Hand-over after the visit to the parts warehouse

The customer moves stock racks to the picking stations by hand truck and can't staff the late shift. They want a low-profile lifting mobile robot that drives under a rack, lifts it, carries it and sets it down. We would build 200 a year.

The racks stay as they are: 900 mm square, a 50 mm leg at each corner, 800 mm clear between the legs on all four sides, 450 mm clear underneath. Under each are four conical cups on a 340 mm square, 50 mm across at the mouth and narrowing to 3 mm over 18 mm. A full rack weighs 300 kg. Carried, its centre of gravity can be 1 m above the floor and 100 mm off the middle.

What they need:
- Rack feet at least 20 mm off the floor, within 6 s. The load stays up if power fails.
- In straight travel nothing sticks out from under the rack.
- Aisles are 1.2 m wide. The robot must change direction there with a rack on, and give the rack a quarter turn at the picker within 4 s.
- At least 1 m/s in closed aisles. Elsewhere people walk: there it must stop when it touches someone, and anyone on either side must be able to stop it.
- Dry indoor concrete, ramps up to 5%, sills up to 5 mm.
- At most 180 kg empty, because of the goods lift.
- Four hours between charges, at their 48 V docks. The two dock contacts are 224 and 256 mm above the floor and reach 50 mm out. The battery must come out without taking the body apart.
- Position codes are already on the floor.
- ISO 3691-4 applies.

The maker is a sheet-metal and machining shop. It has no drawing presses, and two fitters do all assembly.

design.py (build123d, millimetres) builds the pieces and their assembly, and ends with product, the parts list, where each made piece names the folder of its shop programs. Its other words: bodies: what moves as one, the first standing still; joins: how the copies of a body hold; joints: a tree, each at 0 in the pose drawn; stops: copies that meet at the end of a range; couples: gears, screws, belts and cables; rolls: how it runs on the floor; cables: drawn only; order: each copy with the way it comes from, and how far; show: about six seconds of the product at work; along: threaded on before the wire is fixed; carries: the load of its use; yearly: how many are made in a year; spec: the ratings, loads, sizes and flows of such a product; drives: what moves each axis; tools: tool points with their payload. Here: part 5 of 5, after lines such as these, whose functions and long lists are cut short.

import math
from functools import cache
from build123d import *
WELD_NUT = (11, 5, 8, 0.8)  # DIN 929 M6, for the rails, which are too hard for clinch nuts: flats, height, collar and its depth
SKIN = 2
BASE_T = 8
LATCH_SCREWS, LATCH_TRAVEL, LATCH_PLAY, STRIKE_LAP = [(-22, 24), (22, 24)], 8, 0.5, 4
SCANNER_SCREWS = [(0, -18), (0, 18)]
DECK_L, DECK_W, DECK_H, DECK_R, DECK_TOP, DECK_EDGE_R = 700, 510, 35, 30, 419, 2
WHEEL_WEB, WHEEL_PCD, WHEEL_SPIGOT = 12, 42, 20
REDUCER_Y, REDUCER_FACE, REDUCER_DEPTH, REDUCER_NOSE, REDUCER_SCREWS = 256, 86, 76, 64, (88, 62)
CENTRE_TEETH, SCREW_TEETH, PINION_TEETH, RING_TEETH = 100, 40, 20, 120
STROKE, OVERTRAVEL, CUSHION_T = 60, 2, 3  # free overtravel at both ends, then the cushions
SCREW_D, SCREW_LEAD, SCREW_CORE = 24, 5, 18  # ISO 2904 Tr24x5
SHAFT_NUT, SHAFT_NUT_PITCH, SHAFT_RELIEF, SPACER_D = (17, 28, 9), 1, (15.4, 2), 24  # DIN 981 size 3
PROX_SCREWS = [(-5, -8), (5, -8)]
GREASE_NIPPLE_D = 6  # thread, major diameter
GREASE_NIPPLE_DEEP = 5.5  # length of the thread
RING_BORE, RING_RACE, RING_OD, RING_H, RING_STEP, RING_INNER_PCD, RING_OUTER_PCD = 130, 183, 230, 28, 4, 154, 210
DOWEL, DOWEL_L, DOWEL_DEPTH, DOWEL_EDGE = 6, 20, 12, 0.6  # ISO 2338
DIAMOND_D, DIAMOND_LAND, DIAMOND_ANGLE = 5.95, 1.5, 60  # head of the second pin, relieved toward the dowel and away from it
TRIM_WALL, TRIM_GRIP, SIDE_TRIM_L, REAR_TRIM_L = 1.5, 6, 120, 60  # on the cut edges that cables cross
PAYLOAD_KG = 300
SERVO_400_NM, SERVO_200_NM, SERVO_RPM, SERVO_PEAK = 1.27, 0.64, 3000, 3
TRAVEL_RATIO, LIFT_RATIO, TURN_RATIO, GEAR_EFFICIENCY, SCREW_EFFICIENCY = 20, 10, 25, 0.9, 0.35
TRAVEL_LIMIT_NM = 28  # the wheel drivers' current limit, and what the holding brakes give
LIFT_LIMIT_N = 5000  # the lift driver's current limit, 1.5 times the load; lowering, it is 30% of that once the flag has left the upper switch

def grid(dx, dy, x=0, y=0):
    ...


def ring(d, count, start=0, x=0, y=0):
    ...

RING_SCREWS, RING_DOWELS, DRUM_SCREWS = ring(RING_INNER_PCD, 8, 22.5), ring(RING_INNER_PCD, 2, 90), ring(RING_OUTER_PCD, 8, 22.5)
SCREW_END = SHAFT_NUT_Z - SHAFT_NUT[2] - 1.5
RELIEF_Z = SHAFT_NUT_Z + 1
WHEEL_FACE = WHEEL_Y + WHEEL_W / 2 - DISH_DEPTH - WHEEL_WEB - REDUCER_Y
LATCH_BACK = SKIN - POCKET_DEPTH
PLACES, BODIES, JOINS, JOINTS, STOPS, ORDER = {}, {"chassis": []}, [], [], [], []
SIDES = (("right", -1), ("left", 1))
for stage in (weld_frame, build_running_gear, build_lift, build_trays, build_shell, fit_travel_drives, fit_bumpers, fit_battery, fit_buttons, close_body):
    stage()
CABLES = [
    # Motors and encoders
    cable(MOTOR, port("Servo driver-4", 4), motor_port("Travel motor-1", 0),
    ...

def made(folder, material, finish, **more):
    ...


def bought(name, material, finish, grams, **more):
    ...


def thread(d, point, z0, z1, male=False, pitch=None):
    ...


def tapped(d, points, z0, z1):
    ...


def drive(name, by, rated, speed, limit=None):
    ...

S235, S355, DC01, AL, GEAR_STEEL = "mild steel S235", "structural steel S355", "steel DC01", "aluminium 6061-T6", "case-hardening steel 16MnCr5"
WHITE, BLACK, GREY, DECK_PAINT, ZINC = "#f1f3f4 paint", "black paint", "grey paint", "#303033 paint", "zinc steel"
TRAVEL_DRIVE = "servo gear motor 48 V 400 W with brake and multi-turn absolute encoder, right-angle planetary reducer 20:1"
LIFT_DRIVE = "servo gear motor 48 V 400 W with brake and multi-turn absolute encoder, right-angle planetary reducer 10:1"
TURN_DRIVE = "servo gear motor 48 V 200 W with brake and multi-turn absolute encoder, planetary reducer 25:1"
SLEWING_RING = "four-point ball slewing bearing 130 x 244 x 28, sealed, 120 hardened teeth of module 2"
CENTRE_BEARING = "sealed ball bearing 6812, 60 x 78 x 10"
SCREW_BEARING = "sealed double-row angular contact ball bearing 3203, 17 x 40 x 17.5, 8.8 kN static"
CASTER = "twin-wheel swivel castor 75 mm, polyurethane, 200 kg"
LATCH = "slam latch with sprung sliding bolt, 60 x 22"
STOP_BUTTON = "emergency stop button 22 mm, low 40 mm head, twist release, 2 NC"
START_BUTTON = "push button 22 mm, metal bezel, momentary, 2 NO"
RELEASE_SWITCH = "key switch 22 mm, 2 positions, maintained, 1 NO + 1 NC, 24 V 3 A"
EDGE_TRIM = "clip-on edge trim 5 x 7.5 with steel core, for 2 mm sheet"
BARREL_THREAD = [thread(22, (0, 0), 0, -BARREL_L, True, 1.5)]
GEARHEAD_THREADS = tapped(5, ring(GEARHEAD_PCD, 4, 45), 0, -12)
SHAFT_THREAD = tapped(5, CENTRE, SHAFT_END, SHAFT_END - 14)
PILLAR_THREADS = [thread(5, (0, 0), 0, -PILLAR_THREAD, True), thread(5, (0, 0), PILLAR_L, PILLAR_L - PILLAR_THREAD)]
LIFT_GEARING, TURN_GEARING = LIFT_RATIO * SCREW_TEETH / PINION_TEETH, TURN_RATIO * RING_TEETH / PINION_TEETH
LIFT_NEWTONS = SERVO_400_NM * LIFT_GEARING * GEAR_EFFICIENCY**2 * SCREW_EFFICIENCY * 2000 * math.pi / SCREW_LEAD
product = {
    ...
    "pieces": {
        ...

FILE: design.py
        "Lift screw": made("lift_screw", "steel C45", "bright steel", threads=[thread(SHAFT_NUT[0], (0, 0), SCREW_END, RELIEF_Z, True, SHAFT_NUT_PITCH)]),
        "Lift nut": made("lift_nut", "phosphor bronze", "bronze"),
        "Screw gear": made("screw_gear", GEAR_STEEL, "blackened steel"),
        "Pinion": made("pinion", GEAR_STEEL, "blackened steel"),
        "Centre gear": made("centre_gear", GEAR_STEEL, "blackened steel"),
        "Centre hub": made("centre_hub", AL, "aluminium"),
        "Centre cap": made("centre_cap", S235, ZINC),
        "Guide post": made("guide_post", "hardened shaft steel", "ground steel"),
        "Post seat": made("post_seat", AL, "aluminium"),
        "End washer": made("end_washer", S235, ZINC),
        "Lift plate": made("lift_plate", AL, "aluminium"),
        "Lift switch bracket": made("lift_switch_bracket", DC01, ZINC),
        "Zero switch bracket": made("zero_switch_bracket", DC01, ZINC),
        "Lift flag": made("lift_flag", S235, ZINC),
        "Turntable drum": made("turntable_drum", AL, "aluminium"),
        "Deck flange": made("deck_flange", AL, "aluminium"),
        "Deck": made("deck", AL, DECK_PAINT),
        "Cone": made("cone", "stainless steel 303", "polished stainless steel"),
        "Power tray": made("power_tray", DC01, ZINC),
        "Signal tray": made("signal_tray", DC01, ZINC),
        "Rear tray": made("rear_tray", DC01, ZINC),
        "Battery tray": made("battery_tray", DC01, ZINC),
        "Battery bar": made("battery_bar", DC01, ZINC),
        "Battery pad": made("battery_pad", "acetal (POM)", "white plastic"),
        "Control board": made("control_board", "FR4", "green plastic"),
        "Shell wall": made("shell_wall", DC01, WHITE),
        "Left wall": made("left_wall", DC01, WHITE),
        "Shell rim": made("shell_rim", S235, WHITE),
        "Slot floor": made("slot_floor", DC01, WHITE),
        "Slot ceiling": made("slot_ceiling", DC01, WHITE),
        "Slot back": made("slot_back", DC01, WHITE),
        "Hatch frame": made("hatch_frame", DC01, WHITE),
        "Button frame": made("button_frame", DC01, WHITE),
        "Speaker ring": made("speaker_ring", S235, WHITE),
        "Door strike": made("door_strike", DC01, WHITE),
        "Shell lug": made("shell_lug", S235, WHITE),
        "Door": made("door", DC01, WHITE),
        "Door lug": made("door_lug", S235, WHITE),
        "Finger pocket": made("finger_pocket", DC01, WHITE),
        "Hatch": made("hatch", DC01, WHITE),
        "Top cover": made("top_cover", DC01, WHITE),
        "Button plate": made("button_plate", DC01, WHITE),
        "Recess collar": made("recess_collar", DC01, WHITE),
        "Recess floor": made("recess_floor", DC01, WHITE),
        "Scanner cradle": made("scanner_cradle", DC01, BLACK),
        "Window insert": made("window_insert", "acrylic", "black plastic"),
        "Charging block": made("charging_block", "acetal (POM)", "black plastic"),
        "Charging bar": made("charging_bar", "copper", "copper"),
        "Bumper rail": made("bumper_rail", "aluminium 6063-T6", WHITE),
        "Bumper strip": made("bumper_strip", "rubber EPDM", "black rubber"),
        "Bumper cap": made("bumper_cap", "rubber EPDM", "black rubber"),
        "Battery strap": made("battery_strap", DC01, ZINC),
        "Contact sleeve": made("contact_sleeve", "brass C360", "brass"),
        "Stop post": made("stop_post", S235, BLACK),
        "Gear spacer": made("gear_spacer", "free-cutting steel 11SMnPb30", "blackened steel"),
        "Hood wall": made("hood_wall", DC01, BLACK),
        "Hood lid": made("hood_lid", DC01, BLACK),
        "Deck skirt": made("deck_skirt", "aluminium 5052-H32", DECK_PAINT),
        "End rim": made("end_rim", S235, WHITE),
        "Shell foot": made("shell_foot", S235, WHITE),
        "Stop washer": made("stop_washer", S235, ZINC),
        "Bumper screw": {"bought": "ISO7380 M5x12"},
        "Hood screw": {"bought": "ISO7380 M5x10"},
        "Foot screw": {"bought": "ISO7380 M6x20"},
        "Foot washer": bought("hardened thick washer DIN 6340 M6, 17 x 3", "steel C45", "blackened steel", 4.6),
        "Cone washer": bought("hardened thick washer DIN 6340 M10, 28 x 4", "steel C45", "blackened steel", 16.6),
        "Clip washer": bought("large washer ISO7093 M3, 9 x 0.8", "mild steel", ZINC, 0.35),
        "Clip nut": {"bought": "ISO10511 M3"},
        "Terminal nut": {"bought": "ISO7040 M5"},
        "Cradle nut": {"bought": "ISO10511 M4"},
        "Cradle stud": {"bought": "STUD M4x10", "finish": "blackened steel"},
        "Clinch nut M3": {"bought": "CLINCH M3"},
        "Clinch nut M4": {"bought": "CLINCH M4"},
        "Clinch nut M5": {"bought": "CLINCH M5"},
        "Weld nut": bought("hexagon weld nut DIN 929 M6", "steel", BLACK, 3.1, threads=[thread(6, (0, 0), -WELD_NUT[3], WELD_NUT[1])]),
        "Cable clip 5": bought("nylon P-clip 5 mm, 10 wide, M4, black", "pa6", "black plastic", 0.6, flexible=True),
        "Cable clip 8": bought("nylon P-clip 8 mm, 10 wide, M4, black", "pa6", "black plastic", 0.75, flexible=True),
        "Cable clip 12": bought("nylon P-clip 12 mm, 10 wide, M4, black", "pa6", "black plastic", 0.95, flexible=True),
        "Cable clip 15": bought("nylon P-clip 15 mm, 12 wide, M5, black", "pa6", "black plastic", 1.57),
        "Cable clip 18": bought("nylon P-clip 18 mm, 12 wide, M5, black", "pa6", "black plastic", 1.78),
        "Fence trim": bought(EDGE_TRIM + ", 570 long", "pvc", "black plastic", 23),
        "Side tray trim": bought(f"{EDGE_TRIM}, {SIDE_TRIM_L} long", "pvc", "black plastic", 4.8),
        "Rear tray trim": bought(f"{EDGE_TRIM}, {REAR_TRIM_L} long", "pvc", "black plastic", 2.4),
        "Dowel": {"bought": "ISO2338 6x20"},
        "Diamond pin": bought(f"hardened diamond locating pin {DOWEL} p6 x {DOWEL_L}, head {DIAMOND_D} with lands of {DIAMOND_LAND}", "steel", "ground steel", 3.8),
        "Hinge screw": bought("shoulder screw 6 x 6, M5, 12.9", "steel", "blackened steel", 5, threads=[thread(5, (0, 0), 0, -7, True)]),
        "Screw key": bought("parallel key DIN6885 A 5 x 5 x 12, steel C45", "steel C45", "bright steel", 2.1),
        "Pinion key": bought("parallel key DIN6885 A 5 x 5 x 18, steel C45", "steel C45", "bright steel", 3.3),
        "Circlip": bought("bore circlip DIN 472 40 x 1.75, groove 42.5 x 1.85", "spring steel", "blackened steel", 5),
        "Shaft nut": bought("self-locking slotted shaft nut M17 x 1, 28 x 9", "steel", ZINC, 24, threads=[thread(SHAFT_NUT[0], (0, 0), 0, SHAFT_NUT[2], False, SHAFT_NUT_PITCH)]),
        "Grease nipple": bought("grease nipple M6, DIN 71412 A, straight", ZINC, ZINC, 3.1, threads=[thread(GREASE_NIPPLE_D, (0, 0), 0, -GREASE_NIPPLE_DEEP, True)]),
        "Hood pillar": bought("male-female hexagon standoff M5 x 80 + 10, 8 across flats, steel", "steel", ZINC, 35, threads=PILLAR_THREADS),
        "Standoff": {"bought": "STANDOFF M3x12"},
        "Panel nut": bought("panel ring nut M22 x 1.5", "pa6", "grey plastic", 3, threads=[thread(22, (0, 0), 0, 5, False, 1.5)]),
        "Ring terminal": bought("angled crimp ring terminal M5, 10 mm2", "copper", "tin", 5),
        "Buffer": bought("conical rubber buffer 18 x 15 with stud M6 x 8", "rubber", "black rubber", 9, threads=[thread(6, (0, 0), 0, -BASE_T, True)]),
        "Load buffer": bought("rubber buffer 30 x 20 with stud M8 x 8, 210 N/mm", "rubber", "black rubber", 30, threads=[thread(8, (0, 0), 0, -BASE_T, True)]),
        "Hood wiper": bought("self-adhesive felt wiper strip 12 x 5, 1380 long", "felt", "grey felt", 28),
        "Pivot bearing inner ring": {"bought": "BEARING 6005"},
        "Pivot bearing outer ring": {"bought": "BEARING 6005"},
        "Screw bearing inner ring": bought(SCREW_BEARING, "bearing steel", "ground steel", 27),
        "Screw bearing outer ring": bought(SCREW_BEARING, "bearing steel", "ground steel", 69),
        "Centre bearing inner ring": bought(CENTRE_BEARING, "bearing steel", "ground steel", 43),
        "Centre bearing outer ring": bought(CENTRE_BEARING, "bearing steel", "ground steel", 62),
        "Guide bush": bought("linear ball bush 20 x 32 x 42, flanged, 882 N", "bearing steel", "ground steel", 180),
        "Stop cushion": bought("polyurethane damping washer 20.5 x 30 x 3, 80 Shore A", "TPU", "black rubber", 1.4),
        "Thrust ring": bought("hardened support ring DIN 988 S 22 x 32 x 2", "spring steel", "bright steel", 6.7),
        "Slewing inner ring": bought(SLEWING_RING, "bearing steel", "ground steel", 2300),
        "Slewing gear ring": bought(SLEWING_RING, "bearing steel", "grey steel", 3000, threads=tapped(8, DRUM_SCREWS, RING_H, RING_STEP)),
        "Caster top": bought(CASTER, "steel", ZINC, 380),
        "Caster fork": bought(CASTER, "steel", ZINC, 380),
        "Caster wheels": bought(CASTER, "polyurethane on steel", "#b5482a plastic", 540),
        "Travel reducer": bought(TRAVEL_DRIVE, "steel", "aluminium", 2700, threads=tapped(10, grid(*REDUCER_SCREWS), 0, -20)),
        "Travel output": bought(TRAVEL_DRIVE, "steel", "blackened steel", 800, threads=tapped(6, ring(WHEEL_PCD, 6), WHEEL_FACE, WHEEL_FACE - 11)),
        "Travel motor": bought(TRAVEL_DRIVE, "aluminium", BLACK, 1700),
        "Lift reducer": bought(LIFT_DRIVE, "steel", "aluminium", 1500, threads=GEARHEAD_THREADS),
        "Lift reducer shaft": bought(LIFT_DRIVE, "steel", "ground steel", 130, threads=SHAFT_THREAD),
        "Lift motor": bought(LIFT_DRIVE, "aluminium", BLACK, 1700),
        "Turn reducer": bought(TURN_DRIVE, "steel", "aluminium", 1000, threads=GEARHEAD_THREADS),
        "Turn reducer shaft": bought(TURN_DRIVE, "steel", "ground steel", 130, threads=SHAFT_THREAD),
        "Turn motor": bought(TURN_DRIVE, "aluminium", BLACK, 1300),
        "Latch body": bought(LATCH, "zinc", "zinc steel", 60, threads=tapped(3, LATCH_SCREWS, LATCH_BACK, -9)),
        "Latch bolt": bought(LATCH, "zinc", "grey steel", 40),
        "Stop collar": bought(STOP_BUTTON, "pa6", "black plastic", 14, threads=BARREL_THREAD),
        "Stop head": bought(STOP_BUTTON, "pa6", "red plastic", 14),
        "Stop contacts": bought(STOP_BUTTON, "pa6", "grey plastic", 28),
        "Start bezel": bought(START_BUTTON, "zinc", "chrome", 25, threads=BARREL_THREAD),
        "Start button": bought(START_BUTTON, "pc", "#0f6b3c plastic", 3),
        "Start contacts": bought(START_BUTTON, "pa6", "grey plastic", 28),
        "Isolator": bought("battery isolator switch 60 V 100 A, 22 mm neck", "pa6", "red plastic", 140, threads=[thread(22, (0, 0), -SKIN, 9, True, 1.5)]),
        "Aerial": bought("puck aerial 2.4 and 5 GHz, 22 mm neck", "abs", "black plastic", 45, threads=BARREL_THREAD),
        "Charge socket": bought("keyed panel socket, 2 poles, 60 V 25 A, 22 mm neck", "pa6", "black plastic", 25, threads=BARREL_THREAD),
        "Release switch": bought(RELEASE_SWITCH, "zinc", "chrome", 36, threads=BARREL_THREAD),
        "Release contacts": bought(RELEASE_SWITCH, "pa6", "grey plastic", 31),
        "Corner lamp": bought("flexible LED strip 10 x 4 in opal silicone, red and green, 24 V 1 W, with plugs", "silicone", "white plastic", 7),
        "Scanner": bought("laser scanner 270 deg, 24 V 4 W, Ethernet and field outputs", "pc", "black plastic", 130, threads=tapped(3, SCANNER_SCREWS, 0, 7)),
        "Speaker": bought("loudspeaker 114 x 114 x 38, 8 ohm, 10 W", "abs", "black plastic", 280),
        "Touch screen": bought("touch screen 4.3 inch, 24 V 5 W, serial", "abs", "black plastic", 250),
        "Battery": bought("lithium battery pack 48 V 30 Ah, 100 A, with protection BMS, thermistor and CAN", "steel", "#2a4f8f paint", 14000),
        "Grommet": bought("rubber sleeve grommet, bore 5, for a 7 mm hole", "rubber", "black rubber", 0.3),
        "Switch ribbon": bought("safety edge switch ribbon 16 x 5, 24 V, 8.2 kohm end resistor, with plug", "pvc", "yellow plastic", 55),
        "Proximity switch": bought("inductive proximity sensor 18 x 28 x 10, 5 mm, 24 V PNP", "pbt", "orange plastic", 20, threads=tapped(3, PROX_SCREWS, 0, 8)),
        "Code reader": bought("floor code reader camera with ring light, 24 V 4 W over Ethernet", "aluminium", "dark grey paint", 180),
        "Inertial unit": bought("inertial sensor unit, 5 V 0.5 W, CAN", "aluminium", "orange paint", 50),
        "Servo driver": bought("servo driver 48 V, 12 A, 36 A peak, CAN, two-channel STO, 24 V logic supply, brake and encoder outputs, on thermal pad", "aluminium", "dark grey paint", 330),
        "Distribution block": bought("distribution block 60 V 125 A, three bars, with branch fuses", "pa6", "grey plastic", 180),
        "Main fuse": bought("fuse 80 V 60 A in covered holder", "pa6", "black plastic", 90),
        "Contactor": bought("DC contactor 60 V 100 A, coil 24 V 4 W, with mirror contact", "pa6", "black plastic", 240),
        "Precharge resistor": bought("precharge module, resistor 47 ohm 25 W with 24 V relay", "aluminium", "gold", 30),
        "Brake chopper": bought("brake chopper 57 V with resistor 3 ohm, 1 kW for 1 s", "aluminium", "dark grey paint", 150),
        "Charge module": bought("double ideal-diode module 80 V 40 A, with fuse 30 A", "aluminium", "aluminium", 140),
        "Computer": bought("fanless industrial computer 12 V 25 W, with audio amplifier", "aluminium", "aluminium", 750),
        "Ethernet switch": bought("Ethernet switch, 5 ports with passive PoE, 24 V 3 W", "steel", "blue paint", 220),
        "Converter 24 V": bought("DC-DC converter 48 V to 24 V, 10 A", "aluminium", "aluminium", 300),
        "Converter 12 V": bought("DC-DC converter 24 V to 12 V, 4 A", "aluminium", "aluminium", 180),
        "Converter 5 V": bought("DC-DC converter 24 V to 5 V, 3 A", "aluminium", "aluminium", 180),
        "Wireless client": bought("wireless LAN client module 5 V 4 W", "aluminium", "grey paint", 150),
        "Relay rail": bought("DIN rail 35 x 7.5, 90 long", "steel", ZINC, 38),
        "Safety relay": bought("configurable safety relay 24 V 6 W, 24 inputs, 14 outputs of 2 A, speed and ramp monitor for two axes, for DIN rail", "pa6", "yellow plastic", 420),
        "Unit screw": {"bought": "ISO4762 M4x8"},
        "Reader screw": {"bought": "ISO4762 M4x12"},
        "Caster screw": {"bought": "ISO4762 M8x14"},
        "Reducer screw": {"bought": "ISO4762 M10x30"},
        "Wheel screw": {"bought": "ISO4762 M6x20", "finish": "blackened steel"},
        "Seat screw": {"bought": "ISO10642 M8x20"},
        "Guard screw": {"bought": "ISO4762 M5x8"},
        "Gear motor screw": {"bought": "ISO4762 M5x16"},
        "Centre screw": {"bought": "ISO4762 M5x30"},
        "Housing screw": {"bought": "ISO4762 M5x18"},
        "Post seat screw": {"bought": "ISO4762 M5x16"},
        "Switch screw": {"bought": "ISO4762 M3x8"},
        "Bracket screw": {"bought": "ISO4762 M5x12"},
        "Nut screw": {"bought": "ISO4762 M5x20"},
        "Bush screw": {"bought": "ISO4762 M5x12"},
        "Slewing screw": {"bought": "ISO4762 M8x30"},
        "Lift bolt": {"bought": "ISO4762 M6x22"},
        "Clip screw M4": {"bought": "ISO4762 M4x8"},
        "Clip screw M5": {"bought": "ISO4762 M5x8"},
        "Strap screw": {"bought": "ISO4762 M3x5"},
        "Board screw": {"bought": "ISO4762 M3x6"},
        "Tray screw": {"bought": "ISO4762 M5x8"},
        "Latch screw": {"bought": "ISO4762 M3x8"},
        "Scanner screw": {"bought": "ISO4762 M3x8"},
        "Speaker screw": {"bought": "ISO4762 M4x10"},
        "Screen screw": {"bought": "ISO4762 M3x10", "finish": "blackened steel"},
        "Battery bar screw": {"bought": "ISO4762 M5x8"},
        "Zero mark": {"bought": "ISO4762 M8x16"},
        "Drum bolt": bought("low-head socket screw DIN 7984 M8 x 80", "steel", ZINC, 35, threads=[thread(8, (0, 0), -58, -80, True)]),
        "Cone screw": {"bought": "ISO4762 M10x20"},
        "Deck screw": bought("low-head socket screw DIN 7984 M8 x 16", "steel", "blackened steel", 10, threads=[thread(8, (0, 0), 0, -16, True)]),
        "Post screw": bought("low-head socket screw DIN 7984 M8 x 16", "steel", "blackened steel", 10, threads=[thread(8, (0, 0), 0, -16, True)]),
        "End screw": {"bought": "ISO10642 M5x16"},
        "Stop screw": {"bought": "ISO10642 M8x20"},
        "Flag screw": {"bought": "ISO10642 M3x10"},
        "Charging bolt": {"bought": "ISO10642 M5x25"},
        "Charging block screw": {"bought": "ISO10642 M4x16"},
        "Skin screw": {"bought": "ISO10642 M3x6", "finish": "grey steel"},
        "Side screw": {"bought": "ISO10642 M3x10", "finish": "grey steel"},
        "Pad screw": {"bought": "ISO10642 M3x5"},
        "Battery tray screw": {"bought": "ISO10642 M4x8"},
    },
    "bodies": BODIES,
    "joins": JOINS,  # welds are MAG on the frame and TIG on the shell; every screw has medium threadlocker
    "joints": JOINTS,
    "stops": STOPS,
    "couples": [  # listed from each axis back to its pinion; the power runs the other way
        *[{"follows": f"screw {k}", "drive": "lift", "ratio": -360 / SCREW_LEAD, "between": [f"Lift screw-{k}", f"Lift nut-{k}"]} for k in (1, 2, 3, 4)],
        {"follows": "centre gear", "drive": "screw 1", "ratio": -SCREW_TEETH / CENTRE_TEETH, "between": ["Centre gear-1", "Screw gear-1"]},
        {"follows": "lift pinion", "drive": "centre gear", "ratio": -CENTRE_TEETH / PINION_TEETH, "between": ["Pinion-1", "Centre gear-1"]},
        {"follows": "turn pinion", "drive": "deck turn", "ratio": -RING_TEETH / PINION_TEETH, "between": ["Pinion-2", "Slewing gear ring-1"]},
    ],
    "drives": [
        *[drive(name + " wheel", [f"Travel reducer-{k}", f"Travel output-{k}"], SERVO_400_NM * TRAVEL_RATIO * GEAR_EFFICIENCY, 6 * SERVO_RPM / TRAVEL_RATIO, TRAVEL_LIMIT_NM)
          for k, (name, _) in enumerate(SIDES, 1)],
        drive("lift", ["Lift reducer-1", "Lift reducer shaft-1"], LIFT_NEWTONS, SERVO_RPM / 60 / LIFT_GEARING * SCREW_LEAD, LIFT_LIMIT_N),
        drive("deck turn", ["Turn reducer-1", "Turn reducer shaft-1"], SERVO_200_NM * TURN_GEARING * GEAR_EFFICIENCY**2, 6 * SERVO_RPM / TURN_GEARING),
    ],
    "tools": [{"on": "Deck-1", "at": [0, 0, DECK_TOP], "payload_kg": PAYLOAD_KG}],
    "rolls": {
        "along": [1, 0, 0],
        "wheels": [["right wheel", "Wheel tread-1"], ["left wheel", "Wheel tread-2"]]
        + [[name + " caster", f"Caster wheels-{k}"] for k, name in enumerate(("rear right", "rear left", "front right", "front left"), 1)],
    },
    "carries": [{"on": ["Deck-1"], "newtons": round(PAYLOAD_KG * 9.81)}],
    # 48 V, 60 A: battery, main fuse, isolator, first bar of the distribution block; the third bar is the return
    # 48 V drives, 45 A: first bar, Contactor-1 bridged by the precharge module, second bar; four fused driver leads and the brake chopper
    # 48 V charge, 20 A: charging bars and Contactor-2, or the hand charger's socket, which also wakes a flat pack; then the charge module,
    #   whose diodes keep bars and socket dead, to the main fuse on the battery side of the isolator
    # 24 V, 10 A: converter on the first bar; board with lamps, safety relay, drivers' logic, brakes, Ethernet switch, the two small converters
    # 12 V, 4 A: converter on 24 V; computer.  5 V, 3 A: converter on 24 V; wireless client
    # Servo drivers 1 to 4: deck turn, left wheel, lift, right wheel; CAN and encoders live on the logic supply and stay on through a stop
    # Brakes of lift and turn: in the motor's cable, from its driver, which takes their 24 V from the safety relay's STO lead
    # Wheel brakes, 24 V 0.4 A: each on its own output of the safety relay, by a two-core lead beside its motor's cables
    # Release key: its NO and NC contacts are two inputs of the safety relay, which holds STO on and Contactor-1 open, and only then opens both wheel brakes;
    #   a stop button shuts them again, and once the key is turned back a start button must be pressed
    # Lift switches: each trips at its end of the stroke; the board then stops the lift within 0.5 mm and bars that direction, or takes its enable from the relay
    # Control board: CAN to drivers, battery and inertial unit; RS-485 to computer and screen, each with a TVS array at its socket; three switch inputs; lamps;
    #   coil and mirror contact of Contactor-2 and the bars' voltage; enable and docking-field request to the safety relay
    # Ethernet switch: computer, both scanners, code reader (which it also feeds), wireless client; the computer drives the speaker
    # Emergency stop, by a stop button or bumper ribbon (category 1): the safety relay orders the drivers' quick stop through the STO lead. When the ramp's time
    #   is up, 3.2 s at most and 0.2 s from 0.12 m/s or less, or at once if a wheel strays from the ramp, it cuts both STO channels of every driver, all four brakes' feed, Contactor-1 and
    #   the precharge module; a start button resets it if the mirror contact has closed, and allows creeping off a pressed bumper
    # Protective stop, by a scanner: the drives ramp down under the relay's speed monitor, then STO and brakes; it restarts when the field is clear
    # The relay feeds the scanners and switches their fields by wheel speed; the short docking field is granted at creep only. There is no fan.
    # The looms are taped to fill their clips; between these they are tied to each other, to the fence and to the frame; tape and ties are left out
    "cables": CABLES,
    "order": ORDER,
    "show": [
        {"move": {"roll": 400}, "seconds": 1.2},
        {"move": {"lift": STROKE}, "seconds": 1.6},
        {"move": {"deck turn": 90}, "seconds": 1.2},
        {"move": {"roll": 0}, "seconds": 1.2},
        {"move": {"deck turn": 0}, "seconds": 1},
        {"move": {"lift": 0}, "seconds": 1.4},
    ],
    "spec": {"grams": 150000, "volts": 48},
}
